Subject: Hydraulic floor jack for low cars

We supply tyre and exhaust workshops. More of their cars are now lowered, and the jacks we sell don't fit under them. Please design us a hydraulic floor jack on wheels, worked by a long hand lever. We expect to sell 4,000 a year.

The heaviest end of a car we see puts 2,200 kg on the saddle, so we want to sell it with a rating of 2,500 kg. The saddle must go under a jacking point 85 mm above the floor, lift it to at least 450 mm, and stay level within 3 degrees. Jacking points are up to 80 mm across, often painted. Apart from the handle and what holds it, nothing may stand above 175 mm with the saddle down, because sills pass over it.

One person works it, standing. Ten strokes at most should bring the empty saddle to full height. Pumping at full load may take 400 N at the grip. The same handle must let the car down gently. At any height the jack must refuse more than a quarter above its rating, and 1.5 times the rating resting on it must not leave it bent.

Count on ten lifts a day for five years, on rough floors that are wet in winter and oily all year. Fitters carry the jack to vans, so 35 kg is the limit. It ships in a carton 850 mm long and 420 mm wide; the handle may come apart.

Making it should cost us no more than 150 euros. We have the usual garage-equipment works: machining, welding, sheet work, presses and painting. Regular suppliers cover castings, forgings, extrusions, mouldings, heat treatment, plating, springs, hydraulic parts and fasteners.

Regards,
Purchasing, workshop equipment

## Design

## What the load does to a low arm

The rating of 2,500 kg is 24.5 kN. The proof load is then 36.8 kN.

The saddle needs a long rise from a very low start. An arm of 410 mm between pins, pivoted 131 mm above the floor, takes the pad from 73 to 497 mm while swinging about 67°. The price is leverage. With the arm down, the load acts 401 mm ahead of the pivot and the ram's pull only 79 mm below it:

24.5 kN × 401 / 79 = 124 kN.

On a 45 mm bore, with 6% lost to friction, that is 833 bar. At the top it falls to about 564 bar.

The front axle lies ahead of the saddle, so the load always stays between the wheels. At full height the rear casters carry about 5 kN each, within their 600 kg rating.

## Choices at the brief's limits

| Question | Option | Result |
|---|---|---|
| Pump | One 12 mm piston | 2.0 mm of ram per stroke: 51 strokes empty |
| | One 30 mm piston | 59 kN on the piston: about 1,600 N at the grip |
| | **Both, the large one unloaded under pressure** | 14.2 mm per stroke empty, low hand force loaded |
| Ram | Swinging cylinder | Pumps and release valve swing too, or need a hose at 833 bar |
| | **Fixed cylinder, links to the arm** | Handle, pumps and valves keep their places |
| Ram thrust into the frame | Four M12 bolts | 31 kN each, 370 MPa in shear, 550 at proof |
| | **Pads welded to the side plates** | 62 kN on 8 × 66 mm: 117 MPa |
| Chassis | Aluminium | Lighter, but dearer sheet |
| | **Steel** | Heavier; chosen for the 150 euro aim |

## Pulling the arm up

The ram pushes a crosshead forward. Two links run back from it to ears under the arm's pivot, so they work in tension and cannot buckle. Each carries 62 kN. At the eye, 62 kN / ((56 − 32) × 8 mm) = 323 MPa, which calls for hardened 42CrMo4. An inner ear beside each cheek holds the link's 32 mm pin on both sides.

The ram's axis lies 50 mm up, near the middle of the ear's rise and fall, so the links tilt less than 4°. At the top this still puts 5.3 kN sideways on the rod. Bending gives 5.3 kN × 130 mm / 2,650 mm³ = 260 MPa, plus 119 MPa of thrust. Proof brings 569, more than the 430 MPa or so at which hardened C45 yields, so the ram is 42CrMo4, good for about 650.

The arm is a welded channel with 8 mm cheeks and a 4 mm deck. Where the deck ends, 69 mm behind the saddle pin, the cheeks stand alone and are 55 mm high: 24.5 kN × 69 / (16 × 55² / 6) = 210 MPa, or 315 at proof. S355, which yields at 355, suffices there, but isn't shown to under the ears' spacers: I estimate 235 MPa, or 353 at proof. That spot must be worked out anew in the stronger steel named below.

## Keeping the saddle level

Two flat links form a parallelogram with the arm. The saddle's hinge pin lies under the middle of the pad, so a centred load leaves these links idle. The 94 mm rubber pad covers an 80 mm jacking point and stands 3 mm above the steel rim.

## Oil, pumps and release

The cylinder is 57 mm outside. At the overload setting of 888 bar its inner wall sees 88.8 × (57² + 45²) / (57² − 45²) = 383 MPa, too much for S355, so it is 42CrMo4.

Vents join the space ahead of the piston to the reservoir. A full lift then draws only the rod's volume, 707 mm² × 99.5 mm = 70 cm³. A bypass opens 1.5 mm before the ram's stop.

The pumps slope at 45°, which keeps them low and faces them to the roller in the handle's yoke. Pump travel is 27.5 mm over a 60° swing. Pump load, unloaded large piston and springs add up to 10.8 kN on a 27.9 mm lever. With the hand 1,035 mm out, that makes 290 N before pump friction.

Twisting the handle turns a needle valve through a universal joint centred on the yoke's pivot, so lowering works at any handle angle.

## Pieces and how they are made

| Pieces | Material | Process and what it asks |
|---|---|---|
| Side plates, 6 mm | S355 | Laser, press; bend radius above thickness; pivot hole, under 1 mm from the top fold, cut after pressing |
| Caster brackets, 5 mm | S355 | Laser, bend; straight bend lines |
| Cheeks, inner ears, deck | S355 | Laser, deck pressed, welded; pin holes reamed afterwards |
| Levelling links | S355 | Laser, reamed eyes |
| Pull links, ear pins, pivot shaft | 42CrMo4 | Laser or turned, hardened |
| Axle, tie rod, crosshead, hinge pins | 42CrMo4 | Bar, hardened, zinc plated |
| Yoke, saddle base | Ductile iron | Sand cast; draft, stock on seats |
| Front wheels | Cast iron | Sand cast, turned |
| Saddle | C45 | Drop forged; draft, round corners |
| Valve block | S355 | Forged, milled; straight passages drilled from outside |
| Cylinder | 42CrMo4 | Thick tube, preheated for welding, honed after it |
| Reservoir | DC01 | Deep drawn; even wall, round corner |
| Ram | 42CrMo4 | Turned, hardened, ground, chromed |
| Pump pistons | C45 | Turned, hardened, ground, chromed |
| Gland | Ductile iron | Turned from continuously cast bar |
| Handle tubes | S355 | Sawn from stock sizes |
| Tray; pad and grip | ABS; NBR | Moulded; draft |

At 4,000 a year, press tools, patterns and forging dies are shared over enough pieces to save machining. Casters, seals, balls, clips, grease nipple and nearly all screws are bought in standard sizes.

## Building it from the inside out

1. Weld cylinder and reservoir to the block, hone the cylinder, then fit ram, gland, valves and pumps.
2. Weld the arm and ream its pin holes in line. Weld bosses, thrust pads, nuts and brackets to the side plates.
3. Join the pull links to the crosshead, then pin them and the saddle base to the arm. Add the hydraulic unit and the levelling links.
4. Hang the torsion springs that raise the handle on the side plates, and close these around arm, unit, axle and tie rod. Push the pivot shaft through and lock it with its two screws.
5. Fit wheels, casters and yoke; hook on the return spring with the arm raised.
6. Fill, bleed and set the relief valves, pumping with a test lever in the yoke. Add saddle, pad, tray and handle.

## Verdict against the brief

| Target | Verdict |
|---|---|
| Rating of 2,500 kg | Not shown yet: with the arm down it needs 833 bar, and the overload valve opens at 888, but the 6% friction is an estimate. If a test lift finds more than 11%, the valve must be set higher and the cylinder checked for it |
| Under 85 mm, up to 450 mm | Met as drawn: 73 and 497 mm; the estimated 460 once the ears' pins have moved must be confirmed on the new linkage |
| Level within 3° | To be tested; pin play may take about 2° with the arm down |
| 80 mm jacking points, paint | Size met: 94 mm rubber pad; whether it keeps the steel rim off the paint when squashed is to be tested |
| 175 mm height | Met: 156 mm, over the arm's pivot |
| Ten strokes empty | Met: 99.5 / 14.2 = 7.0 |
| 400 N at the grip | Met by calculation: 290 N plus friction, about 350 N |
| One person, standing | To be tried: a full stroke takes the grip from about 1,100 down to 290 mm above the floor. If that is too low, the swing must shrink toward the 41° that ten strokes need |
| Gentle lowering by the handle | To be tested |
| Refuses 125% of rating at any height | **Missed**: 107% with the arm down, 157% at the top |
| 1.5 times rating | **Missed**, to be tested once changed: parts of the side plates are expected to yield, the casters carry about 7.5 kN each at full height, above their 600 kg, and oil trapped with the arm low reaches about 1,200 bar |
| 12,500 lifts | **Missed** by the yoke's torsion springs; arm welds, pump seals and pull links' eyes to be tested |
| Wet, oily floors | Paint, plating and NBR chosen; to be tested, also on rough floors, as the levelling links clear them by only 5 mm |
| 35 kg | **Missed**: about 41 kg, estimated |
| Carton 850 × 420 mm | Met: about 737 mm long, 374 mm over casters turned outward; handle halves about 560 mm |
| 150 euros | Not costed; served by the steel chassis, pressed and cast shapes, standard bought parts. Costing must precede release and include the dearer steel |

The overload miss comes from one fixed pressure setting on a linkage whose leverage improves as it rises. The ears' pins must move forward round the pivot, so that the ram's lever shrinks with the load's, and the lift must end near 460 mm, or the thrust would pass above its pads on the side plates. That raises the thrust at full height from 84 to about 106 kN and tilts the links more, so the rod must be thicker too.

The extra mass is in the thick plates, links and pins. Side plates and arm must change to thinner high-strength steel, over 5 kg lighter and sound at proof, though dearer. The rest, and what the stronger rod, springs and casters add, must come out of the valve block, yoke and handle. The proof load also needs 800 kg casters, and a cylinder, weld and seals worked out for 1,200 bar.

Other trade-offs:

- A full lift at the rating takes about 51 strokes.
- The torsion springs are wear parts, good for an estimated 13,000 full strokes. Five years may take 12,500 × 51 = 637,500, so they need thicker wire and more coils, and room for these.
- The levelling links have a lever of only 17 mm with the arm down. The rating 40 mm off centre puts 24.5 × 40 / 17 / 2 = 29 kN in each, and 1.5 times the rating 43 kN. Links 10 mm thick would buckle at an estimated 39 kN and tip the car off, so they are 12 mm thick, for 39 × 1.2³ = 67 kN. The load still belongs on the middle of the pad.
- The pull links' eyes have no bushes. They bear at 62 kN / (32 × 8 mm) = 242 MPa on hardened pins and need grease. Their wear over 12,500 lifts is still open; if a trial shows too much, the eyes must be thicker.
- The universal joint's smaller pin is only 3 mm thick, as it passes through the 6 mm one. A twist of 8 Nm across 16 mm puts 500 N on it, or 71 MPa in shear.

None of the changes still to be made is in the model below yet. I won't release it until all of them are, springs and weight included.

design.py (build123d, millimetres) builds the pieces and their assembly, and ends with product, the parts list, where each made piece names the folder of its shop programs. Its other words: bodies: what moves as one, the first standing still; joins: how the copies of a body hold; joints: a tree, each at 0 in the pose drawn; after: joints that move first; stops: copies that meet at the end of a range; loops: pins that close a linkage; followers: pushed along until they touch; rolls: how it runs on the floor; springs: their two ends; order: each copy with the way it comes from, and how far; show: about six seconds of the product at work; along: threaded on before the wire is fixed; carries: the load of its use; yearly: how many are made in a year; spec: the ratings, loads, sizes and flows of such a product. Part 1 of 3:

FILE: design.py
"""Low-profile 2.5 t trolley jack: twin pumps, a fixed cylinder that pulls the arm up by two links, and a twist release."""
from math import acos, asin, atan2, cos, degrees, dist, hypot, pi, radians, sin, sqrt, tan

from build123d import *


SIDES = (-1, 1)  # right, left
POINT = tan(radians(31))  # length of a drill's point over its radius

# Frame; places are (x, z), and _Y sizes count from the middle
PLATE_T, PLATE_Y, PLATE_BEND = 6, 74, 7
OUTER_Y = PLATE_Y + PLATE_T
REAR, NOSE, BOTTOM, TOP, NOSE_TOP, CORNER = -4, 692, 9, 153, 54, 20
SWEEP_CENTRE, SWEEP_R = (655, 1146), 1085  # the top edge's arc
FOLD_R = SWEEP_R + PLATE_BEND + PLATE_T  # where its flange leaves the flat, which it does between these angles behind plumb
SWEEP_FROM, SWEEP_TO = degrees(acos((SWEEP_CENTRE[1] - TOP) / FOLD_R)), degrees(asin((SWEEP_CENTRE[0] - NOSE) / FOLD_R))
FLANGE_W, FLANGE_END, RUN_OUT = (20, 31), 635, 18  # the top flange and the lip are equally wide, so that the plate bends straight
LIP_X, LIP_R = (195, 610), 100  # at each end the lip's fold runs out along an arc, so that no slit weakens the edge
LIP_CENTRES = [(x, BOTTOM + PLATE_BEND + PLATE_T - LIP_R) for x in LIP_X]
LIP_RUN = degrees(acos(1 - (PLATE_BEND + PLATE_T) / LIP_R))
PIVOT, LINK, YOKE, TIE, AXLE = (191, 131), (227, 106), (20, 131), (45, 144), (670, 30)
BLOCK_BOLTS = [(76, 24), (79, 61)]
THRUST_X, THRUST_Z, THRUST_T = (43, 65), (16, 82), 8  # pads behind the block: the line of the ram's thrust stays on them at every height
TRAY_CATCHES, BARB_W, BARB_H, BARB_REACH = [(91, 136.5), (147, 136.5)], 10, 5, 1.2
JOURNAL, BOSS_D, BOSS_H, BOSS_SEAT = 28, 44, 10, 34
DOG_D, DOG_L, DOG_SEAT, DOG_SCREW_L = 4, 3, 2.5, 10  # ISO 4028 M6 set screws, whose points sit so deep in the pivot shaft
TIE_D, AXLE_D, AXLE_Y = 14, 20, 125
WHEEL_D, WHEEL_Y, WHEEL_HUB, DISH_D, BUSH_D, BUSH_L = 60, (82, 122), 34, 47, 24, 25.5
SHELF_Z, BRACKET_T, BRACKET_BEND, SHELF_Y = 82, 5, 7.5, 167
GUSSET, GUSSET_H = ((15.5, -OUTER_Y), (30.5, -156)), (19.5, 2)  # bend line in plan, and the flat's height at its ends
SKIRT, SKIRT_H = ((125, -OUTER_Y), (72, -160)), (34.5, 2)
CASTER, CASTER_TRAIL, CASTER_D, CASTER_W = (60, 140), 18, 58, 26

# Arm and linkage
SADDLE_X, EAR = 592, (146, 53)
TIP = (SADDLE_X, 44)  # under the saddle's middle, so that a centred load leaves the level links idle
KNEE = (TIP[0] + LINK[0] - PIVOT[0], TIP[1] + LINK[1] - PIVOT[1])  # closes the parallelogram
ARM_L = dist(PIVOT, TIP)
CHEEK_T, CHEEK_Y, TIP_R, EAR_R, BELLY, HUB_D = 8, 51, 16, 28, [(551, BOTTOM), (380, BOTTOM)], 42
ARM_Y = CHEEK_Y + CHEEK_T
DECK_T, DECK_Y, DECK_SLOPE, DECK_R, DECK_RUN, DECK_TAIL, DECK_NOSE = 4, 57, 22.5, 1280, 15, 55, 10
DECK_WRAP = HUB_D / 2 + DECK_T
DECK_END, DECK_NOSE_Y = 519, CHEEK_Y - 0.5  # from there on the deck narrows, and its nose dips between the cheeks
PIN_D, EAR_D, STUD_D, NECK_W, ROLL_PIN, ROLL_PIN_L = 16, 32, 24, 16.2, 3, 20
EAR_SCREW = (EAR[0], EAR[1] + 24)  # its washer dips into a groove of the ear's pin
LINK_T, LINK_Y, LINK_W, LINK_EYE = 12, ARM_Y + 1.5, 28, 19  # thick enough not to buckle under an off-centre proof load
PULL_T, PULL_L, PULL_W, PULL_PLAY = 8, 152, 30, 0.3
STAY_AHEAD, STAY_D, STAY_EYE = 42, 12, 11  # the stay keeps both pull links on the crosshead
EAR_T, EAR_RUN, EAR_WAIST, WAIST_R = 5, 6, (288, 77), 60  # inner ears, which put the pull links' pins in double shear
SPACER, SPACER_D = (298, 98), 16  # passes an inner ear's moment to its cheek
PULL_Y = CHEEK_Y - PULL_PLAY - PULL_T
EAR_Y = PULL_Y - PULL_PLAY - EAR_T
BASE_X, BASE_Z, BASE_WALL, BASE_TOP, BASE_R, HEEL_Z = (547, 611, 646), (7, 59), 8, 7, 13, 42  # rear, step and front
BASE_Y = (CHEEK_Y - 0.5, LINK_Y - 0.5)  # between the cheeks, and between the level links
SPIGOT_D, SPIGOT_H = 20, 5.5
SADDLE_D, SADDLE_H, SADDLE_FLOOR, SADDLE_SOLE, NOTCH_W, NOTCH_H = 112, 11, 5, 92, 44, 2.5
PAD_D, PAD_H, TREAD_H, STUD_W, STUD_PITCH, PAD_RIM, PAD_CENTRE = 94, 9, 2, 7, 10.5, 4, 22
PEGS, PEG_D, PEG_H = [(x, y) for x in (-22, 22) for y in (-22, 22)], 8, 3.5  # hold the pad in the saddle
TRAY_X, TRAY_T, TAB_X, TAB_H = (52, 167), 2.5, (80, 158), 20
WELL_X, WELL_L, WELL_W, WELL_H, POCKET_L, POCKET_W, POCKET_H, MAGNET_T = 113, 82, 118, 11, 54, 94, 10, 1.5

# Hydraulic unit
RAM_Z, BORE, ROD_D, STROKE = 50, 45, 30, 101  # the axis halves the rise and fall of the ear
CROSSHEAD_X, CROSSHEAD_D, CROSSHEAD_SEAT, RAM_TIP = EAR[0] + sqrt(PULL_L ** 2 - (EAR[1] - RAM_Z) ** 2), 50, 18, 14
BLOCK_X, BLOCK_Z, WING_X, HUMP_Y, STEP_X, CHIN_Z, PARTING_X = (30, 98), (9, 100), 62, 46, 73, 43, 90
CYLINDER_D, RECESS_D, RECESS_H, COLLAR_H = 57, 50, 2, 6  # the collar keeps the cylinder's weld away from the ports
TANK_D, TANK_T, TANK_L, TANK_R, FILLER_Z, FILLER_D, FILLER_TURN = 73, 1.5, 145, 6.5, 27, 8, 25
TANK_PORT = 32.5  # radius of the ports into the reservoir
CYLINDER_X, RAM_X, PISTON_L = BLOCK_X[1] - RECESS_H, BLOCK_X[1] + 2, 33
GUIDE, RAM_CUP, PUMP_CUP, BACKUP_T = (42, 15), (35, 7), (8, 4), (2, 1.4)  # guide ring and U-cups: bore and width
SPILL = 1.5  # so far before its stop the ram's cup uncovers the bypass
GLAND_X = RAM_X + PISTON_L + STROKE
# The pumps and the release stem lie at 45 degrees: u runs from the yoke's pivot into the block, v to the rear and down
PUMP_TILT, PUMP_V, PUMP_Y, FACE_U, FLOOR_U = 45, 26, 20, 67, 82.5
SMALL = dict(bore=12, thread=22, head=30, flats=19, spot=32, washer=(14, 20, 1.5))
LARGE = dict(bore=30, thread=36, head=43, flats=41, spot=46, washer=(28, 34, 2))
FLATS_H, HEXAGON_U = 8, (66.5, 60)  # the small housing has flats, the large one a hexagon under its spring
HOUSING_L, PLUNGER_L, PLUNGER_HEAD, ROLLER_U, ROLLER_D, ROLLER_PIN = 48, 53, 4, -10, 18, 12
PLUNGER_U = ROLLER_U + ROLLER_D / 2
VALVE_X, RELIEF_Y, GALLERY_Z, OUTLET_Z, SPILL_Z, RETURN_X, POST_X, POST_D, PASSAGE = 86, 38, 42, 53, 53, 88, 80, 6, 4
# Ball seats: height, diameter of the seat and of the ball, which is small enough to sit on the edge and clear the drill's cone
SUCTION, DELIVERY, COVER = (34, PASSAGE, 5), (49, 6.5, 8), (72, 9, 10)
OVERLOAD, UNLOADER, RELIEF_BORE, RELIEF_MOUTH = (48, 2, 3), (48, PASSAGE, 5.5), 12.5, 15
HOLDER_H, HOLDER_CUP = 6, 2.5
GALLERY_PLUG, INLET_PLUG = (PLATE_Y - 15, PASSAGE, 6), (-21, PASSAGE, 6)  # the inlet's plug faces down, and its height counts that way
SEAT_U, SEAT_D, STEM_SEAL, STEM_PITCH = 97, 3, 14, 1
STEM_FLOOR_U = 79  # the seal's bore ends clear of the stem's shoulder, so that the needle can follow its seat as that beds in
JOINT_D, CROSS_W, EYE_W, EYE_BEVEL, FORK_L, SQUARE, CROSS_PINS = 20, 12, 10, 2.5, 11, 12, (6, 3)
# Springs: wire, outside diameter, active coils, fitted and free length
SPRING_U = PLUNGER_U + PLUNGER_HEAD
SMALL_SPRING, LARGE_SPRING = (3, 30, 7.5, FACE_U - SPRING_U, 79), (3.5, 43, 4, HEXAGON_U[1] - SPRING_U, 72)
OVERLOAD_SPRING, UNLOADER_SPRING = (2.2, 11.5, 5, 21, 25.7), (1.2, 10, 5, 18.5, 21.5)

# Yoke and handle; heights count along the handle from the yoke's pivot
LEAN, SWING, SOCKET_Z, SOCKET_D, SOCKET_BORE, RIM_D, RIM_H = 21, 60, (31, 89), 44, 32.5, 49, 5
WEB_T, LEG_L, YOKE_Y, LUG_W, LUG_R, YOKE_PIN, KEEPER_Z, KEEPER_X, CAST_DRAFT = 24, 30, (44, 60), 12, 11, 13, 45, 31.5, 2
LUG_Y, FOOT_Z, DRIVE_D = 53.5, 35, 30  # the lugs' faced sides, the handle's lower end, and the collar that centres the release drive
# Torsion springs that raise the handle; the fixed leg leaves the coil at COIL_START, and they are wound WIND degrees at rest
WIRE, COIL_R, COIL_PITCH, COIL_START, FIXED_LEG, TANG_R, TANG_L, TANG_X, WIND = 3.2, 18.5, 3.6, -25, 54, 6.5, 9, -27, 10
TUBE_D, TUBE_T, TUBE_Z, UPPER_D, UPPER_T, UPPER_Z = 32, 3, (62, 595), 30, 1.5, (600, 1086)
COUPLER_L, SCREW_Z, BUMPER_D, BUMPER_Z = 60, 565, 48, (120, 502)
GRIP_D, GRIP_Z, GRIP_COLLAR, GRIP_PITCH = 37, (980, 1090), 45, 5

HANDLE = Location((YOKE[0], 0, YOKE[1]), (0, -LEAN, 0))
PUMPS = Location((YOKE[0], 0, YOKE[1]), (0, -PUMP_TILT, 0))


def on_pumps(u, v=0, y=0):
    return PUMPS * Pos(-v, y, -u)


def across(s, place, y, angle=0):
    """A place on side s, with z pointing outward and x raised by the angle."""
    return Location((place[0], s * y, place[1]), (-90 * s, 0, -s * angle))


def upright(y, place=(0, 0), angle=0):
    """Stands a flat piece along the jack, its thickness toward -y."""
    return Location((place[0], y, place[1]), (90, 0, angle))


def on_ram(x):
    return Location((x, 0, RAM_Z), (0, 90, 0))


def polar(centre, radius, angle):
    return centre[0] + radius * cos(radians(angle)), centre[1] + radius * sin(radians(angle))


def seated(seat):
    """Height of a ball's centre on its seat."""
    return seat[0] + sqrt(seat[2] ** 2 - seat[1] ** 2) / 2


def on_ball(seat, spring_bore):
    """How far from a ball's centre a spring sits on it."""
    return sqrt(seat[2] ** 2 - spring_bore ** 2) / 2


def spring_force(spring):
    wire, outer, coils, fitted, free = spring
    return 81500 * wire ** 4 / (8 * (outer - wire) ** 3 * coils) * (free - fitted)


def groove(bore, cord):
    """Root diameter and width of an O-ring groove that squeezes the cord by 18%."""
    return round(bore - 1.65 * cord, 1), round(1.35 * cord, 1)


TANK = on_ram(BLOCK_X[1]) * Rot(0, 0, FILLER_TURN)  # turns the filler out from under the return spring
FILLER = TANK * Location((-TANK_D / 2, 0, FILLER_Z), (0, -90, 0))
ROLLER = (HANDLE.inverse() * on_pumps(ROLLER_U, PUMP_V)).position
TIE_ON_YOKE = (HANDLE.inverse() * Pos(TIE[0], 0, TIE[1])).position
TIE_SEAT = TIE_ON_YOKE.rotate(Axis.Y, SWING)  # where the yoke's legs meet the tie rod when the handle is down
PUMP_STROKE = ROLLER_U * (cos(radians(SWING)) - 1) + PUMP_V * sin(radians(SWING))
CRANK, REACH = dist(PIVOT, EAR), (CROSSHEAD_X + STROKE - PIVOT[0], RAM_Z - PIVOT[1])
LIFT = degrees(atan2(REACH[1], REACH[0]) - acos((CRANK ** 2 + hypot(*REACH) ** 2 - PULL_L ** 2) / (2 * CRANK * hypot(*REACH)))
               - atan2(EAR[1] - PIVOT[1], EAR[0] - PIVOT[0]))
ARM_ANGLE = degrees(atan2(TIP[1] - PIVOT[1], TIP[0] - PIVOT[0]))
PULL_ANGLE = degrees(asin((RAM_Z - EAR[1]) / PULL_L))
SUCTION_Z, DELIVERY_Z = seated(SUCTION) + on_ball(SUCTION, 4.4), seated(DELIVERY) + on_ball(DELIVERY, 6)
SUCTION_SPRING = (0.3, 5, 6, seated(DELIVERY) - on_ball(DELIVERY, 4.4) - SUCTION_Z, 13)
DELIVERY_SPRING = (0.5, 7, 8, seated(COVER) - on_ball(COVER, 6) - DELIVERY_Z, 20)
HOLDER_Z = [seated(seat) + on_ball(seat, HOLDER_CUP) for seat in (OVERLOAD, UNLOADER)]
HOOKS = Vector(POST_X + POST_D, 0, 107), Vector(CROSSHEAD_X - POST_D - 0.2, 0, 94)
RETURN_SPRING = (1.8, 12.5, 90, (HOOKS[1] - HOOKS[0]).length, 184)
ANCHOR = polar(polar(YOKE, COIL_R, COIL_START), FIXED_LEG + TANG_R, COIL_START - 90)  # where a torsion spring's tang passes the side plate


def corners(steps):
    """(r, z) along a row of steps: (diameter, length), or (first diameter, last diameter, length) for a cone."""
    points, z = [], 0
    for *d, length in steps:
        points += [(d[0] / 2, z), (d[-1] / 2, z + length)]
        z += length
    return list(dict.fromkeys(points))


def turned(steps, bore=None, edges=(0.5, 0.5)):
    """A round piece from z = 0 up, with a chamfer at each end."""
    outside = corners(steps)
    inside = corners(bore or [(0, outside[-1][1])])
    with BuildPart() as piece:
        with BuildSketch(Plane.XZ) as section:
            Polygon(*outside, *inside[::-1], align=None)
            for corner, size in zip((outside[0], outside[-1]), edges):
                if size:
                    chamfer(section.vertices().sort_by_distance((*corner, 0))[0], size)
        revolve(axis=Axis.Z)
    return piece.part


def hole(at, along, d, depth, **more):
    """A drilled hole; depth is that of its full diameter. More: tap, tap_depth, pitch, countersink, ream, flat."""
    return dict(at=tuple(at), along=tuple(along), d=d, depth=depth, **more)


def drill(holes):
    """Cuts holes into the piece that is being built."""
    for h in holes:
        d, tapped = h.get("ream", h["d"]), h.get("tap_depth", 0)
        sunk = (h.get("countersink", d) - d) / 2
        steps = [(h.get("countersink"), d, sunk), (h.get("tap"), tapped), (d, h["depth"] - tapped - sunk), (d, 0, 0 if h.get("flat") else d / 2 * POINT)]
        add(Plane(h["at"], z_dir=h["along"]).location * turned([s for s in steps if s[-1]], edges=(0, 0)), mode=Mode.SUBTRACT)


def hexagon(flats, height, z=0):
    """A hexagon head or nut with chamfered corners."""
    over, c = flats * 1.16, flats * 0.06
    with BuildPart() as head:
        with BuildSketch():
            RegularPolygon(flats / 2, 6, major_radius=False)
        extrude(amount=height)
        add(turned([(flats, over, c), (over, height - 2 * c), (over, flats, c)], edges=(0, 0)), mode=Mode.INTERSECT)
    return head.part.moved(Pos(0, 0, z))


# ---------------------------------------------------------------- Frame

PLATE_HOLES = [(PIVOT, BOSS_SEAT + 0.4), (YOKE, 19), (AXLE, 16.4), (TIE, 8.5), *[(p, 13.5) for p in BLOCK_BOLTS]]  # 19 centres a DIN 929 M16 nut


def sweep_point(angle, below=0):
    return polar(SWEEP_CENTRE, SWEEP_R + below, -90 - angle)


def flange_section(plane, width):
    """A flange and its bend: x of the plane runs from the flange's outer face into the plate, y outward."""
    r = PLATE_BEND + PLATE_T
    with BuildSketch(plane) as section:
        with Locations((r, r)):
            Circle(r)
            Circle(PLATE_BEND, mode=Mode.SUBTRACT)
        Rectangle(r, r, align=Align.MIN, mode=Mode.INTERSECT)
        with Locations((0, r)):
            Rectangle(PLATE_T, width - r, align=Align.MIN)
    return section.sketch


def sweep_plane():
    down = Vector(sweep_point(SWEEP_FROM, 1)) - Vector(sweep_point(SWEEP_FROM))
    return Plane(sweep_point(SWEEP_FROM), x_dir=down, z_dir=down.cross(Vector(0, 0, 1)))


def lip_plane():
    return Plane((LIP_X[0], BOTTOM, 0), x_dir=(0, 1, 0), z_dir=(1, 0, 0))


def along_lip(section, run=LIP_RUN):
    """Sweeps a section on the lip's plane along the lip and both its run-outs."""
    length = LIP_X[1] - LIP_X[0]
    with BuildPart() as lip:
        extrude(section, length, dir=(1, 0, 0))
        revolve(section, Axis((*LIP_CENTRES[0], 0), (0, 0, 1)), run)
        revolve(section.moved(Pos(length, 0)), Axis((*LIP_CENTRES[1], 0), (0, 0, -1)), run)
    return lip.part


def plate_web():
    """The flat of a side plate, between its folds."""
    r = PLATE_BEND + PLATE_T
    rear, front = ([polar(centre, LIP_R, 90 - s * a) for a in (0, LIP_RUN)] for s, centre in zip(SIDES, LIP_CENTRES))
    with BuildSketch() as web:
        with BuildLine():
            Polyline(sweep_point(SWEEP_TO, r), (NOSE, BOTTOM), front[1])
            RadiusArc(*front, LIP_R)
            Line(front[0], rear[0])
            RadiusArc(*rear, -LIP_R)
            Polyline(rear[1], (REAR, BOTTOM), (REAR, TOP), sweep_point(SWEEP_FROM, r))
            RadiusArc(sweep_point(SWEEP_FROM, r), sweep_point(SWEEP_TO, r), -FOLD_R)
        make_face()
        fillet(web.vertices().filter_by(lambda v: v.X == REAR or (v.X, v.Y) == (NOSE, BOTTOM)), CORNER)
        for place, d in PLATE_HOLES:
            with Locations(place):
                Circle(d / 2, mode=Mode.SUBTRACT)
        with Locations(TRAY_CATCHES):
            RectangleRounded(BARB_W + 2, BARB_H + 0.7, 0.8, mode=Mode.SUBTRACT)
        with Locations(LINK):
            RectangleRounded(NECK_W + 0.4, NECK_W + 0.4, 0.5, mode=Mode.SUBTRACT)
        with Locations(Location(ANCHOR, COIL_START)):
            with Locations(((WIRE - PLATE_T) / 2, 2.5)):
                SlotOverall(15, PLATE_T, rotation=90, mode=Mode.SUBTRACT)
    return web.sketch


def make_right_plate():
    x0, stub = LIP_X[0] - LIP_R / 2, PLATE_T + 1
    with BuildPart() as flanges:
        revolve(flange_section(sweep_plane(), FLANGE_W[1]).face(), Axis((*SWEEP_CENTRE, 0), (0, 0, 1)), SWEEP_FROM - SWEEP_TO)
        add(along_lip(flange_section(lip_plane(), FLANGE_W[1]).face()))
        with BuildSketch(Plane.XZ.offset(-BOTTOM)) as plan:  # both widen toward the nose, and end before the wheel
            Polygon((x0, -1), (NOSE + 1, -1), (NOSE + 1, stub), (FLANGE_END, stub), (FLANGE_END, FLANGE_W[1] - 0.5), (x0, FLANGE_W[0]), align=None)
            fillet(plan.vertices().sort_by(Axis.Y)[-1], 12)
        extrude(amount=BOTTOM - TOP, mode=Mode.INTERSECT)
    with BuildPart() as plate:
        extrude(plate_web(), PLATE_T, dir=(0, 0, 1))
        add(flanges.part)
        with BuildSketch() as nose:  # the top fold runs out into the nose
            Polygon((FLANGE_END - RUN_OUT, NOSE_TOP + RUN_OUT), (FLANGE_END + RUN_OUT, NOSE_TOP), (NOSE, NOSE_TOP), (NOSE, BOTTOM),
                    (NOSE + 9, BOTTOM), (NOSE + 9, NOSE_TOP + RUN_OUT), align=None)
            fillet(nose.vertices().sort_by_distance((NOSE, NOSE_TOP, 0))[0], CORNER)
        extrude(amount=FLANGE_W[1], mode=Mode.SUBTRACT)
    return plate.part


def make_left_plate():
    return mirror(make_right_plate(), Plane.XY)


BOSS = [(BOSS_SEAT, PLATE_T), (BOSS_SEAT + 2, BOSS_D, 1.5), (BOSS_D, BOSS_H - 1.5)], [(JOURNAL, PLATE_T + BOSS_H)], (0.5, 1.5)
BOSS_HOLES = [hole((-BOSS_D / 2, 0, PLATE_T + BOSS_H / 2), (1, 0, 0), 5, 15, tap=6, tap_depth=12)]  # for the set screw


def make_pivot_boss():
    with BuildPart() as boss:
        add(turned(*BOSS))
        drill(BOSS_HOLES)
    return boss.part


def make_thrust_pad():  # welded along its back, top and bottom
    with BuildPart() as pad:
        with BuildSketch() as outline:
            Rectangle(THRUST_X[1] - THRUST_X[0], THRUST_Z[1] - THRUST_Z[0], align=(Align.MAX, Align.CENTER))
            fillet(outline.vertices().group_by(Axis.X)[0], 6)
        extrude(amount=THRUST_T)
    return pad.part

def shelf_outline():
    with BuildSketch() as shelf:
        with BuildLine():
            Polyline(GUSSET[1], GUSSET[0], SKIRT[0], SKIRT[1])
            ThreePointArc(SKIRT[1], (CASTER[0] - 8, -SHELF_Y), GUSSET[1])
        make_face()
        with Locations((CASTER[0], -CASTER[1])):
            Circle(6.5, mode=Mode.SUBTRACT)
    return shelf.sketch


def wing(line, heights):
    """A bracket's bend line: its direction, the way out from the shelf, and the flat beyond the bend, which reaches the side plate."""
    along = (Vector(line[1]) - Vector(line[0])).normalized()
    out = Vector(-along.Y, along.X) * (1 if line is SKIRT else -1)
    length, reach = dist(*line), BRACKET_BEND * out.Y / along.Y
    return along, out, [(-reach, 0), (length, 0), (length, heights[1]), (-reach, heights[0])]

def make_right_bracket():
    with BuildPart() as bracket:
        extrude(shelf_outline(), BRACKET_T, dir=(0, 0, 1))
        for line, heights, way in ((GUSSET, GUSSET_H, 1), (SKIRT, SKIRT_H, -1)):
            along, out, flat = wing(line, heights)
            up = Vector(0, 0, way)
            centre = Vector(*line[0], BRACKET_T / 2) + up * (BRACKET_BEND + BRACKET_T / 2)
            edge = bracket.faces().sort_by_distance((Vector(line[0]) + Vector(line[1])) / 2 + Vector(0, 0, BRACKET_T / 2))[0]
            revolve(edge, Axis(centre, out.cross(up)), 90)
            with BuildSketch(Plane(centre + out * BRACKET_BEND, x_dir=along, z_dir=along.cross(up))):
                Polygon(*flat, align=None)
            extrude(amount=BRACKET_T, dir=out)
    return bracket.part


def make_left_bracket():
    return mirror(make_right_bracket(), Plane.XZ)


def make_axle():  # M16 at both ends
    return turned([(16, AXLE_Y - PLATE_Y), (AXLE_D, 2 * PLATE_Y), (16, AXLE_Y - PLATE_Y)], edges=(1.5, 1.5))


TIE_HOLES = [hole((0, 0, PLATE_Y + s * PLATE_Y), (0, 0, -s), 6.8, 21, tap=8, tap_depth=16) for s in SIDES]


def make_tie_rod():
    with BuildPart() as rod:
        add(turned([(TIE_D, 2 * PLATE_Y)]))
        drill(TIE_HOLES)
    return rod.part


def make_wheel_bush():
    return turned([(BUSH_D - 0.1, BUSH_L)], [(16.2, BUSH_L)])


def make_front_wheel():
    hub, width = WHEEL_Y[0] - OUTER_Y - 0.5, WHEEL_Y[1] - WHEEL_Y[0]
    return turned([(WHEEL_HUB, hub), (WHEEL_D - 3, WHEEL_D, 1.5), (WHEEL_D, width - 1.5)],
                  [(BUSH_D, BUSH_L - 1), (DISH_D - 3, DISH_D, hub + width - BUSH_L + 1)], (0.5, 1.5))


# ---------------------------------------------------------------- Arm and linkage

def deck_outline(below=0, run=DECK_RUN, skip=0):
    """The deck's side view, so far under its top: a wrap round the pivot, a long hollow curve (from skip to run degrees), and a nose bent down."""
    centre = polar(PIVOT, DECK_WRAP + DECK_R, 90 - DECK_SLOPE)
    end = DECK_SLOPE - run
    nose = polar(centre, DECK_R + DECK_NOSE, -90 - end)
    arcs = [(PIVOT, DECK_WRAP - below, 90 - DECK_SLOPE + DECK_TAIL, 90 - DECK_SLOPE), (centre, DECK_R + below, skip - 90 - DECK_SLOPE, -90 - end),
            (nose, DECK_NOSE - below, 90 - end, 0)]
    return [[polar(c, r, a) for a in (a0, (a0 + a1) / 2, a1)] for c, r, a0, a1 in arcs]


def make_deck():
    top, under = deck_outline(), deck_outline(DECK_T)
    with BuildPart() as deck:
        with BuildSketch():
            with BuildLine():
                for arc in top + under:
                    ThreePointArc(*arc)
                Line(top[0][0], under[0][0])
                Line(top[-1][-1], under[-1][-1])
            make_face()
        extrude(amount=2 * DECK_Y)
        with BuildSketch(Plane.XZ):
            with Locations([(DECK_END + DECK_NOSE, DECK_Y + s * (DECK_NOSE_Y + DECK_NOSE)) for s in SIDES]):
                RectangleRounded(2 * DECK_NOSE, 2 * DECK_NOSE, 3)
        extrude(amount=-TOP, mode=Mode.SUBTRACT)
    return deck.part


BACK, SKIP = polar(PIVOT, HUB_D / 2 + 5, 140), 0.6  # cheeks and ears reach so far round the pivot tube
CHEEK_HOLES = [hole((TIP[0], TIP[1] + TIP_R, CHEEK_T / 2), (0, -1, 0), ROLL_PIN, 10),
               hole((*EAR_SCREW, CHEEK_T), (0, 0, -1), 5, CHEEK_T + 5, tap=6, tap_depth=CHEEK_T + 2)]


def cheek_plate():
    curve = deck_outline(DECK_T, skip=SKIP)[1]
    with BuildPart() as cheek:
        with BuildSketch():
            with BuildLine():
                ThreePointArc(*curve)
                Line(curve[-1], polar(TIP, TIP_R, 90))
                ThreePointArc(*[polar(TIP, TIP_R, a) for a in (90, 0, -64)])
                Polyline(polar(TIP, TIP_R, -64), *BELLY, polar(EAR, EAR_R, 268))
                ThreePointArc(*[polar(EAR, EAR_R, a) for a in (268, 210, 150)])
                Polyline(polar(EAR, EAR_R, 150), BACK, PIVOT, curve[0])
            make_face()
            for place, d in ((PIVOT, HUB_D + 0.4), (EAR, EAR_D), (SPACER, SPACER_D + 0.4), (TIP, PIN_D)):
                with Locations(place):
                    Circle(d / 2, mode=Mode.SUBTRACT)
        extrude(amount=CHEEK_T)
    return cheek.part


def make_cheek():
    with BuildPart() as cheek:
        add(cheek_plate())
        drill(CHEEK_HOLES)
    return cheek.part


def make_inner_ear():
    curve = deck_outline(DECK_T, EAR_RUN, SKIP)[1]
    toe = (curve[-1][0] - 6, curve[-1][1] - 20)
    with BuildPart() as ear:
        with BuildSketch() as outline:
            with BuildLine():
                ThreePointArc(*curve)
                Polyline(curve[-1], toe, EAR_WAIST, polar(EAR, EAR_R, 290))
                ThreePointArc(*[polar(EAR, EAR_R, a) for a in (290, 210, 150)])
                Polyline(polar(EAR, EAR_R, 150), BACK, PIVOT, curve[0])
            make_face()
            fillet(outline.vertices().sort_by_distance((*EAR_WAIST, 0))[0], WAIST_R)  # arches over the crosshead
            for place, d in ((PIVOT, HUB_D + 0.4), (EAR, EAR_D), (SPACER, SPACER_D + 0.4)):
                with Locations(place):
                    Circle(d / 2, mode=Mode.SUBTRACT)
        extrude(amount=EAR_T)
    return ear.part


def make_ear_spacer():  # plug welded in the cheek, below its face
    return turned([(SPACER_D, EAR_T), (SPACER_D + 6, CHEEK_Y - EAR_Y - EAR_T), (SPACER_D, CHEEK_T - 3)], edges=(1.5, 1.5))


HUB_Y, NIPPLE_Y = PLATE_Y - 0.5, 20
HUB_HOLES = [hole((-HUB_D / 2, 0, HUB_Y + NIPPLE_Y), (1, 0, 0), 5, 14, tap=6, tap_depth=11)]  # for the grease nipple


def make_pivot_tube():
    with BuildPart() as tube:
        add(make_washer(JOURNAL, HUB_D, 2 * HUB_Y))
        drill(HUB_HOLES)
    return tube.part


SHAFT_D, SHAFT_Y = JOURNAL - 0.2, OUTER_Y + BOSS_H
SHAFT_HOLES = [hole((-SHAFT_D / 2, 0, SHAFT_Y + s * (SHAFT_Y - BOSS_H / 2)), (1, 0, 0), DOG_D + 1, DOG_SEAT - POINT / 2) for s in SIDES]  # on the unloaded side


def make_pivot_shaft():
    with BuildPart() as shaft:
        add(turned([(SHAFT_D, 2 * SHAFT_Y)], edges=(1, 1)))
        drill(SHAFT_HOLES)
    return shaft.part


def link_outline(length, width, eyes):
    """A flat bar with a round end of the given radius at each end."""
    with BuildSketch() as outline:
        Rectangle(length, width, align=(Align.MIN, Align.CENTER))
        for x, r in zip((0, length), eyes):
            with Locations((x, 0)):
                Circle(r)
        fillet(outline.vertices().filter_by(lambda v: 1 < v.X < length - 1 and abs(v.Y) > 1), 20)
    return outline.sketch


def eye(x, d, thickness, **more):
    """A reamed hole through a link."""
    return hole((x, 0, thickness), (0, 0, -1), d - 0.2, thickness + d / 2, ream=d, **more)


LEVEL_HOLES = [hole((ARM_L + LINK_W / 2, 0, LINK_T / 2), (-1, 0, 0), ROLL_PIN, 9), eye(0, STUD_D, LINK_T, countersink=STUD_D + 6.4), eye(ARM_L, PIN_D, LINK_T)]
PULL_HOLES = [eye(0, EAR_D, PULL_T), eye(PULL_L, EAR_D, PULL_T), hole((PULL_L + STAY_AHEAD, 0, PULL_T), (0, 0, -1), 6.4, PULL_T + 2, countersink=13.6)]
STAY_HOLES = [hole((0, 0, PULL_Y + s * PULL_Y), (0, 0, -s), 5, 19, tap=6, tap_depth=15) for s in SIDES]


def level_link_outline():
    return link_outline(ARM_L, LINK_W, (LINK_EYE, LINK_W / 2))


def make_level_link():
    with BuildPart() as link:
        extrude(level_link_outline(), LINK_T)
        drill(LEVEL_HOLES)
    return link.part


def pull_link_outline():
    ends, tangent = (((PULL_L, 0), EAR_R), ((PULL_L + STAY_AHEAD, 0), STAY_EYE)), degrees(acos((EAR_R - STAY_EYE) / STAY_AHEAD))
    with BuildSketch() as outline:
        add(link_outline(PULL_L, PULL_W, (EAR_R, EAR_R)))
        Polygon(*[polar(*end, -tangent) for end in ends], *[polar(*end, tangent) for end in ends[::-1]], align=None)
        with Locations(ends[1][0]):
            Circle(STAY_EYE)
    return outline.sketch


def make_pull_link():
    with BuildPart() as link:
        extrude(pull_link_outline(), PULL_T)
        drill(PULL_HOLES)
    return link.part


def make_link_stay():
    with BuildPart() as stay:
        add(turned([(STAY_D, 2 * PULL_Y)]))
        drill(STAY_HOLES)
    return stay.part


# Countersunk head and shoulder, then a square neck that keeps it from turning in the side plate, and M16
LINK_BOLT = [(STUD_D + 5.8, 0.5), (STUD_D + 5.8, STUD_D - 0.2, 3), (STUD_D - 0.2, PLATE_Y - LINK_Y - 3), (16, PLATE_T + 20)]
NECK_Z, NECK_H = sum(step[-1] for step in LINK_BOLT[:-1]), PLATE_T - 0.5


def make_link_bolt():
    with BuildPart() as bolt:
        add(turned(LINK_BOLT, edges=(0, 1.5)))
        with BuildSketch(Plane.XY.offset(NECK_Z)):
            RectangleRounded(NECK_W, NECK_W, 0.5)
        extrude(amount=NECK_H)
    return bolt.part


def clipped(d, root, width, land):
    """A pin's end with a groove for a clip, from the tip inward."""
    return [(d, land), (root, width)]


def pin_holes(half, eye_t):
    """Cross holes for the spring pins that hold a hinge pin in its two outer eyes."""
    return [hole((PIN_D / 2, 0, half + s * (half - eye_t / 2)), (-1, 0, 0), ROLL_PIN + 0.1, PIN_D + 2) for s in SIDES]


def hinge_pin(half, eye_t):
    with BuildPart() as pin:
        add(turned([(PIN_D - 0.1, 2 * half)]))
        drill(pin_holes(half, eye_t))
    return pin.part


def make_saddle_pin():  # flush with the cheeks
    return hinge_pin(ARM_Y, CHEEK_T)


def make_knee_pin():  # flush with the level links
    return hinge_pin(LINK_Y + LINK_T, LINK_T)


EAR_PIN = [(EAR_D - 0.25, ARM_Y - EAR_Y - 0.2), *clipped(EAR_D - 0.25, 25.5, 2.4, 3)[::-1]]


def make_ear_pin():
    return turned(EAR_PIN, edges=(1, 0.5))


BASE_H = BASE_Z[1] - BASE_Z[0]
BASE_HOLES = [*[hole((x - SADDLE_X, -y, z - BASE_Z[1]), (0, 1, 0), PIN_D - 0.3, 2 * y + 3, ream=PIN_D) for (x, z), y in zip((TIP, KNEE), BASE_Y)],
              hole((0, 0, SPIGOT_H), (0, 0, -1), 5, 18, tap=6, tap_depth=16)]


def base_plan(side, inset=0):
    """Narrow between the cheeks and wide at the knee; side is added to its half widths, inset taken off all round."""
    (x0, x1, x2), (y0, y1) = (x - SADDLE_X for x in BASE_X), (y + side - inset for y in BASE_Y)
    half = [(x0 + inset, y0), (x1 + inset, y0), (x1 + inset, y1), (x2 - inset, y1)]
    return [*[(x, -y) for x, y in half], *half[::-1]]


def base_casting(stock=3):
    """A box that is open below, under z = 0; its heel carries the back of the saddle."""
    with BuildPart() as box:
        for wall, top, mode in ((0, 0, Mode.ADD), (BASE_WALL, BASE_TOP, Mode.SUBTRACT)):
            with BuildPart(mode=mode) as body:
                with BuildSketch(Plane.XY.offset(-top)) as plan:
                    Polygon(*base_plan(stock - 0.3 * wall, wall + 0.2 * top), align=None)
                    fillet(plan.vertices().filter_by(lambda v: v.X < 0 or v.X > BASE_X[1] - SADDLE_X + 12), BASE_R - wall / 2)
                    fillet(plan.vertices().filter_by(lambda v: abs(v.X - BASE_X[1] + SADDLE_X - wall - 0.2 * top) < 0.01), 4)
                extrude(amount=top - BASE_H, taper=-1.5 if wall else 1.2)
                if wall:
                    fillet(body.edges().group_by(Axis.Z)[-1], 3)
        split(bisect_by=Plane((BASE_X[0] - SADDLE_X, 0, HEEL_Z - BASE_Z[1]), z_dir=(1, 0, 1)))
    return box.part


def make_saddle_base():
    with BuildPart() as base:
        add(base_casting())
        with BuildSketch():
            Polygon(*base_plan(0), align=None)
        extrude(amount=-BASE_H, mode=Mode.INTERSECT)
        Cylinder(SPIGOT_D / 2 - 0.1, SPIGOT_H, align=(Align.CENTER, Align.CENTER, Align.MIN))
        drill(BASE_HOLES)
    return base.part


def saddle_forging():
    """A dish whose underside rises outside the sole, clear of the cheeks' noses."""
    draft = 2 * tan(radians(7))
    with BuildPart() as dish:
        with BuildSketch(Plane.XZ) as section:
            rim = SADDLE_H - SADDLE_FLOOR
            Polygon(*corners([(SADDLE_SOLE, SADDLE_D - draft, SADDLE_FLOOR - 1), (SADDLE_D - draft, SADDLE_D, 1), (SADDLE_D, SADDLE_D - draft * rim, rim)]),
                    (PAD_D / 2 + 2, SADDLE_H), (PAD_D / 2 + 1, SADDLE_FLOOR), (0, SADDLE_FLOOR), (0, 0), align=None)
            fillet(section.vertices().filter_by(lambda v: v.X > 1 and (v.Y == SADDLE_H or v.X < SADDLE_D / 2 - 1)), 1.5)
        revolve(axis=Axis.Z)
        for plane in (Plane.XZ, Plane.YZ):  # four notches in the rim
            with BuildSketch(plane.rotated((0, 0, 20))):
                with Locations((0, SADDLE_H - NOTCH_H)):
                    Trapezoid(NOTCH_W + 4, NOTCH_H + 1, 60, rotation=180, align=(Align.CENTER, Align.MAX))
            extrude(amount=SADDLE_D, both=True, mode=Mode.SUBTRACT)
    return dish.part


SADDLE_HOLES = [hole((*place, SADDLE_FLOOR), (0, 0, -1), d, SADDLE_FLOOR + 3) for place, d in (((0, 0), SPIGOT_D), *[(p, PEG_D) for p in PEGS])]


def make_saddle():
    with BuildPart() as saddle:
        add(saddle_forging())
        drill(SADDLE_HOLES)
    return saddle.part


def make_pad():
    with BuildPart() as pad:
        add(turned([(PAD_D, PAD_H)], [(27, 26.5, 3.5), (15, 14, 3.5), (0, PAD_H - 7)], (1, 1)))  # room for the saddle's screw
        with Locations([(*p, -PEG_H) for p in PEGS]):
            add(turned([(PEG_D + 0.8, PEG_H)], edges=(0.6, 0)))
        with BuildSketch(Plane.XY.offset(PAD_H)):
            Circle(PAD_D / 2 - PAD_RIM)
            Circle(PAD_CENTRE / 2, mode=Mode.SUBTRACT)
            grid = [Rot(0, 0, 45) * p for p in GridLocations(STUD_PITCH, STUD_PITCH, 8, 8)]
            with Locations([p for p in grid if PAD_CENTRE / 2 + 4 < p.position.length < PAD_D / 2 - PAD_RIM - 2]):
                RectangleRounded(STUD_W, STUD_W, 1, mode=Mode.SUBTRACT)
        extrude(amount=-TREAD_H, mode=Mode.SUBTRACT)
    return pad.part


def well(wall):
    """The tray's two-step well: its hollow (wall 0) or its outside."""
    with BuildPart() as body:
        for length, width, top, depth in ((WELL_L, WELL_W, 0, WELL_H), (POCKET_L, POCKET_W, WELL_H, POCKET_H)):
            with BuildSketch(Plane.XY.offset(TRAY_T - top - wall)):
                with Locations((WELL_X, 0)):
                    RectangleRounded(length + 1.7 * wall, width + 1.7 * wall, 8 + wall)
            extrude(amount=-depth, taper=12)
            fillet(body.edges().group_by(Axis.Z)[0], 1.2 + wall)
    return body.part


def tray_tab():
    with BuildPart() as tab:
        with BuildSketch(Plane.XY.offset(TRAY_T)):
            with Locations((sum(TAB_X) / 2, OUTER_Y + 0.3 + TRAY_T / 2)):
                Rectangle(TAB_X[1] - TAB_X[0], TRAY_T)
        extrude(amount=-TAB_H - TRAY_T, taper=0.7)
        fillet(tab.edges().group_by(Axis.Z)[0].sort_by(SortBy.LENGTH)[:2], 8)
        for x, z in TRAY_CATCHES:  # barbs that snap into the side plate
            with BuildSketch(Plane.YZ.offset(x)):
                with Locations((OUTER_Y, z - TOP)):
                    Polygon((0.7, -BARB_H / 2), (0.7, BARB_H / 2), (-BARB_REACH, BARB_H / 2), (-BARB_REACH, BARB_H / 2 - 1), align=None)
            extrude(amount=BARB_W / 2, both=True)
    return tab.part


def make_tray():
    with BuildPart() as tray:
        with BuildSketch(Plane.XY.offset(TRAY_T)):
            with Locations((sum(TRAY_X) / 2, 0)):
                RectangleRounded(TRAY_X[1] - TRAY_X[0], 2 * OUTER_Y + 1.6, 2)
        extrude(amount=-TRAY_T, taper=2)
        add([well(TRAY_T), tray_tab(), tray_tab().mirror(Plane.XZ)])
        add(well(0), mode=Mode.SUBTRACT)
        for z, radius in ((TRAY_T, 2.5), (0, 1), (TRAY_T - WELL_H, 2.5), (-WELL_H, 1)):  # the rim of each step
            rim = tray.faces().filter_by(Plane.XY).filter_by_position(Axis.Z, z - 0.01, z + 0.01).sort_by(SortBy.AREA)[-1].inner_wires()
            fillet(rim.edges(), radius)
    return tray.part


def make_tray_magnet():
    with BuildPart() as sheet:
        with BuildSketch():
            RectangleRounded(POCKET_L - 7, POCKET_W - 7, 6)
        extrude(amount=MAGNET_T)
    return sheet.part


# ---------------------------------------------------------------- Hydraulic unit

def block_forging(stock=1):
    draft, (x0, x1), (z0, z1) = tan(radians(6)), BLOCK_X, BLOCK_Z
    front, slope = x1 + 3 * stock, on_pumps(FACE_U - 1).position
    z_at = lambda x: slope.Z + (x - slope.X) / tan(radians(90 - PUMP_TILT))
    lean = lambda x: abs(x - PARTING_X) * draft
    with BuildPart() as forging:
        with BuildSketch(Plane.XZ) as side:
            Polygon((x0, CHIN_Z), (WING_X - 5, z0 + lean(WING_X - 5)), (PARTING_X, z0), (front, z0 + lean(front)), (front, z1 - lean(front)), (PARTING_X, z1),
                    (STEP_X, z1 - lean(STEP_X)), (STEP_X, z_at(STEP_X)), (x0, z_at(x0)), align=None)
            fillet(side.vertices().filter_by(lambda v: v.X != PARTING_X), 3)
        extrude(amount=2 * PLATE_Y, both=True)
        with BuildSketch() as plan:
            wide = PLATE_Y + stock + lean(WING_X)
            half = [(x0 - 1, HUMP_Y), (WING_X, HUMP_Y + (WING_X - x0) * draft), (WING_X, wide - lean(WING_X)), (PARTING_X, wide), (front + 1, wide - lean(front + 1))]
            Polygon(*[(x, -y) for x, y in half], *half[::-1], align=None)
            fillet(plan.vertices().filter_by(lambda v: v.X == WING_X), 4)
        extrude(amount=z1 + 1, mode=Mode.INTERSECT)
        add(on_ram(front) * turned([(CYLINDER_D + 5, CYLINDER_D + 3, COLLAR_H - stock)], edges=(0, 0)))
        fillet(forging.edges().filter_by(GeomType.CIRCLE).filter_by_position(Axis.X, front - 0.01, front + 0.01).sort_by(SortBy.LENGTH)[-1], 2.5)
    return forging.part

def block_holes():
    """The block's holes, by the set-up that they are drilled in."""
    front, (bottom, top), inward, up, down, back = BLOCK_X[1], BLOCK_Z, -Plane(PUMPS).z_dir, (0, 0, 1), (0, 0, -1), (-1, 0, 0)
    to_seat = lambda seat, d, face=top: face - seat[0] - (d - seat[1]) / 2 * POINT
    slope = lambda u, v=0, y=0: on_pumps(u, v, y).position
    inlet_z, spill_y = RAM_Z - sqrt(TANK_PORT ** 2 - PUMP_Y ** 2), sqrt(TANK_PORT ** 2 - (SPILL_Z - RAM_Z) ** 2)
    holes = dict(pumps=[], jig=[], front=[hole((front + COLLAR_H, 0, RAM_Z), back, RECESS_D, COLLAR_H + RECESS_H, flat=True),
                                          hole((front + COLLAR_H, 0, RAM_Z + 12), back, 12, COLLAR_H + RECESS_H + 1.5, flat=True)])  # leads past the ram's nose to the release
    for s, pump, relief in zip(SIDES, (SMALL, LARGE), (OVERLOAD, UNLOADER)):
        y, floor = s * PUMP_Y, slope(FLOOR_U, PUMP_V, s * PUMP_Y)
        holes["pumps"] += [hole(slope(FACE_U - 2, PUMP_V, y), inward, pump["spot"], 2, flat=True),
                           hole(slope(FACE_U, PUMP_V, y), inward, pump["thread"] - 1.5, FLOOR_U - FACE_U, flat=True, tap=pump["thread"], tap_depth=12.5, pitch=1.5)]
        feed = Vector(VALVE_X, y, GALLERY_Z) - floor
        holes["jig"] += [
            hole((VALVE_X, y, top), down, 10.2, to_seat(COVER, 10.2), tap=12, tap_depth=24),  # check stack
            hole((VALVE_X, y, top), down, COVER[1], to_seat(DELIVERY, COVER[1])),
            hole((VALVE_X, y, top), down, DELIVERY[1], to_seat(SUCTION, DELIVERY[1])),
            hole((VALVE_X, y, bottom), up, 6.8, to_seat(INLET_PLUG, 6.8, -bottom), tap=8, tap_depth=9),  # the suction seat is drilled the short way, from below
            hole((VALVE_X, y, bottom), up, PASSAGE, SUCTION[0] + 1 - bottom),
            hole((front, y, inlet_z), back, PASSAGE, front - VALVE_X),  # from the reservoir
            hole(floor - feed.normalized() * 2, feed.normalized(), PASSAGE, feed.length + 2),  # to and from the pump
            hole((front, y, OUTLET_Z), back, PASSAGE, front - VALVE_X),  # to the cylinder
            hole((VALVE_X, s * RELIEF_Y, top), down, RELIEF_MOUTH, 8.5, countersink=18),  # relief valve
            hole((VALVE_X, s * RELIEF_Y, top), down, RELIEF_BORE, to_seat(relief, RELIEF_BORE), tap=14, tap_depth=27, pitch=1.5),
            hole((VALVE_X, s * RELIEF_Y, relief[0] + 4), down, relief[1], relief[0] + 4 - GALLERY_Z),
            hole((front, s * spill_y, SPILL_Z), back, PASSAGE, front - VALVE_X),  # its spill to the reservoir
            hole((VALVE_X, s * PLATE_Y, GALLERY_Z), (0, -s, 0), 6.8, to_seat(GALLERY_PLUG, 6.8, PLATE_Y), tap=8, tap_depth=12),  # gallery between the two
            hole((VALVE_X, s * PLATE_Y, GALLERY_Z), (0, -s, 0), PASSAGE, PLATE_Y - PUMP_Y),
            *[hole((x, s * PLATE_Y, z), (0, -s, 0), 10.2, 23, tap=12, tap_depth=20) for x, z in BLOCK_BOLTS]]
    holes["pumps"] += [hole(slope(FACE_U - 8), inward, STEM_SEAL + 4, 8, flat=True),
                       hole(slope(FACE_U), inward, STEM_SEAL - 0.3, STEM_FLOOR_U - FACE_U, flat=True, ream=STEM_SEAL, countersink=STEM_SEAL + 2)]
    holes["jig"] += [
        hole((RETURN_X, 0, top), down, PASSAGE, top - 67),  # from the release valve back to the reservoir
        hole((front, 0, RAM_Z + TANK_PORT), back, PASSAGE, front - RETURN_X),
        hole(slope(STEM_FLOOR_U), inward, 9, SEAT_U - STEM_FLOOR_U - (9 - SEAT_D) / 2 * POINT, tap=10, tap_depth=13, pitch=STEM_PITCH),  # release valve
        hole(slope(STEM_FLOOR_U), inward, SEAT_D, 33),
        hole((POST_X, 0, top), down, POST_D, 11.5)]
    return holes


def make_valve_block():
    with BuildPart() as block:
        add(block_forging())
        Box(2 * BLOCK_X[1], 2 * PLATE_Y, 3 * TOP, mode=Mode.INTERSECT)
        add(on_ram(BLOCK_X[1]) * make_washer(RECESS_D, CYLINDER_D, COLLAR_H))
        with Locations([(0, s * PLATE_Y, 0) for s in SIDES]):  # seats for the thrust pads
            Box(2 * THRUST_X[1], 2 * THRUST_T + 1, 3 * TOP, mode=Mode.SUBTRACT)
        for holes in block_holes().values():
            drill(holes)
    return block.part


GLAND_L, GLAND_FLANGE, GLAND_BORE, GLAND_THREAD, WIPER = 38, 4, BORE + 1, 50, (38, 5)  # M50 x 1.5
CYLINDER_L, HONED_L = GLAND_X + GLAND_L - GLAND_FLANGE - CYLINDER_X, GLAND_X - CYLINDER_X - 2
CYLINDER = ([(RECESS_D - 0.1, RECESS_H + COLLAR_H + 0.5), (RECESS_D - 0.1, CYLINDER_D, 3.5), (CYLINDER_D, CYLINDER_L - RECESS_H - COLLAR_H - 4)],
            [(BORE, HONED_L), (BORE, GLAND_BORE, 2), (GLAND_BORE, 14), (GLAND_BORE, GLAND_THREAD - 1.6, 3), (GLAND_THREAD - 1.6, 2), (GLAND_THREAD, 15)])
GUIDE_X = RAM_X + 2.5
CUP_X = GUIDE_X + GUIDE[1] + 3
BYPASS_Z = CUP_X + STROKE - SPILL + 0.5 - CYLINDER_X
# Vents above and below make the room ahead of the piston part of the reservoir; they lie in the wider bore, where no seal touches them
CYLINDER_HOLES = [*[hole((s * CYLINDER_D / 2, 0, HONED_L + 4.5), (-s, 0, 0), PASSAGE, 9) for s in SIDES],
                  *[hole((CYLINDER_D / 2, 0, BYPASS_Z), (-1, 0, 0), d, depth) for d, depth in ((PASSAGE, 3), (1, 7))]]  # bypass at full height


def make_cylinder():
    with BuildPart() as cylinder:
        add(turned(*CYLINDER, (0.3, 1)))
        drill(CYLINDER_HOLES)
    return cylinder.part


def tank_form(wall=0):
    with BuildPart() as form:
        Cylinder(TANK_D / 2 - wall, TANK_L - wall, align=(Align.CENTER, Align.CENTER, Align.MIN))
        fillet(form.edges().sort_by(Axis.Z)[-1], TANK_R - wall)
    return form.part


def make_reservoir():
    with BuildPart() as tank:
        add(tank_form())
        add(tank_form(TANK_T), mode=Mode.SUBTRACT)
        Hole(CYLINDER_D / 2 + 0.1)
        with Locations(Location((-TANK_D / 2, 0, FILLER_Z), (0, -90, 0))):
            Hole(FILLER_D / 2, 2 * TANK_T)
    return tank.part


GLAND_SEAL, RAM_NOSE, LAND_D = groove(GLAND_BORE, 2.5), RAM_X - CYLINDER_X, BORE - 0.2  # the nose bottoms on the block
CUP_W = RAM_CUP[1] + BACKUP_T[0] + 0.3
RAM = [(30, RAM_NOSE), (LAND_D - 2, LAND_D, 1), (LAND_D, 1.5), (GUIDE[0], GUIDE[1] + 0.2), (LAND_D, 2.5), (RAM_CUP[0], CUP_W), (LAND_D, PISTON_L - GUIDE[1] - CUP_W - 5.2),
       (ROD_D - 0.08, CROSSHEAD_X - CROSSHEAD_SEAT - RAM_X - PISTON_L - 3), (ROD_D - 0.08, ROD_D - 2, 3),  # the cone leads the gland's seals on
       (RAM_TIP - 0.1, CROSSHEAD_SEAT + CROSSHEAD_D / 2 + 0.2), *clipped(RAM_TIP - 0.1, 10, 1.25, 3)[::-1]]  # groove for DIN 6799 size 10
GLAND_SEAL_Z, ROD_SEAL_Z = 9, 26
GLAND = ([(BORE - 3, GLAND_SEAL_Z - 2), (GLAND_BORE - 0.1, 2), GLAND_SEAL, (GLAND_BORE - 0.1, 11 - GLAND_SEAL[1]), (GLAND_THREAD - 3, GLAND_THREAD, 1.5), (GLAND_THREAD, 9.5),
          (GLAND_THREAD - 2.5, 3), (CYLINDER_D - 2, GLAND_FLANGE)],
         [(ROD_D, ROD_SEAL_Z), (ROD_D + GLAND_BORE - GLAND_SEAL[0], GLAND_SEAL[1]), (ROD_D, GLAND_L - ROD_SEAL_Z - GLAND_SEAL[1] - WIPER[1]), WIPER])
GLAND_HOLES = [hole((s * 23, 0, GLAND_L), (0, 0, -1), 4, 2.2) for s in SIDES]  # for a pin spanner


def make_ram():
    return turned(RAM, edges=(1, 1))


def make_gland():
    with BuildPart() as gland:
        add(turned(*GLAND))
        drill(GLAND_HOLES)
    return gland.part


CROSSHEAD = [(EAR_D - 0.25, PULL_T + 0.5), (EAR_D + 9, CROSSHEAD_D, 16), (CROSSHEAD_D, 2 * PULL_Y - 33), (CROSSHEAD_D, EAR_D + 9, 16), (EAR_D - 0.25, PULL_T + 0.5)]
CROSSHEAD_Y = PULL_Y + PULL_T
CROSSHEAD_HOLES = [hole((-CROSSHEAD_D / 2, 0, CROSSHEAD_Y), (1, 0, 0), ROD_D + 1, CROSSHEAD_D / 2 - CROSSHEAD_SEAT, flat=True),
                   hole((-CROSSHEAD_SEAT, 0, CROSSHEAD_Y), (1, 0, 0), RAM_TIP, CROSSHEAD_D),
                   hole((0, CROSSHEAD_D / 2, CROSSHEAD_Y), (0, -1, 0), POST_D, CROSSHEAD_D / 2)]


def make_crosshead():
    with BuildPart() as crosshead:
        add(turned(CROSSHEAD))
        drill(CROSSHEAD_HOLES)
    return crosshead.part


def housing_bore(pump):
    return [(pump["bore"], HOUSING_L - 1.5), (pump["bore"], pump["bore"] + 1, 1.5)]


def make_small_housing():
    d = SMALL["thread"]
    with BuildPart() as housing:
        add(turned([(d - 2.2, 4), (d - 2.2, d, 1), (d, HOUSING_L - 5)], housing_bore(SMALL), (0, 0.3)))
        with Locations([(0, s * (SMALL["flats"] + d) / 2, HOUSING_L) for s in SIDES]):
            Box(d, d, 2 * FLATS_H, mode=Mode.SUBTRACT)
    return housing.part


HEXAGON_Z = [FLOOR_U - LARGE["washer"][2] - u for u in HEXAGON_U]
LARGE_HOUSING = ([(LARGE["thread"] - 2.2, 2), (LARGE["thread"] - 2.2, LARGE["thread"], 1), (LARGE["thread"], HEXAGON_Z[0] - 5.5), (LARGE["thread"] - 2, 2.5),
                  (LARGE["spot"] - 1, HEXAGON_Z[1] - HEXAGON_Z[0]), (LARGE["bore"] + 5, HOUSING_L - HEXAGON_Z[1])], housing_bore(LARGE), (0, 0.3))


def make_large_housing():
    with BuildPart() as housing:
        add(turned(*LARGE_HOUSING))
        with BuildSketch():
            RegularPolygon(LARGE["flats"] / 2, 6, major_radius=False)
        extrude(amount=HOUSING_L, mode=Mode.INTERSECT)
    return housing.part


PLUNGER_TIP = {SMALL["bore"]: [(SMALL["bore"] - 1.5, 2), (PUMP_CUP[0], PUMP_CUP[1] + BACKUP_T[1] + 0.2)], LARGE["bore"]: [(LARGE["bore"] - 0.05, 4), groove(LARGE["bore"], 2.5)]}
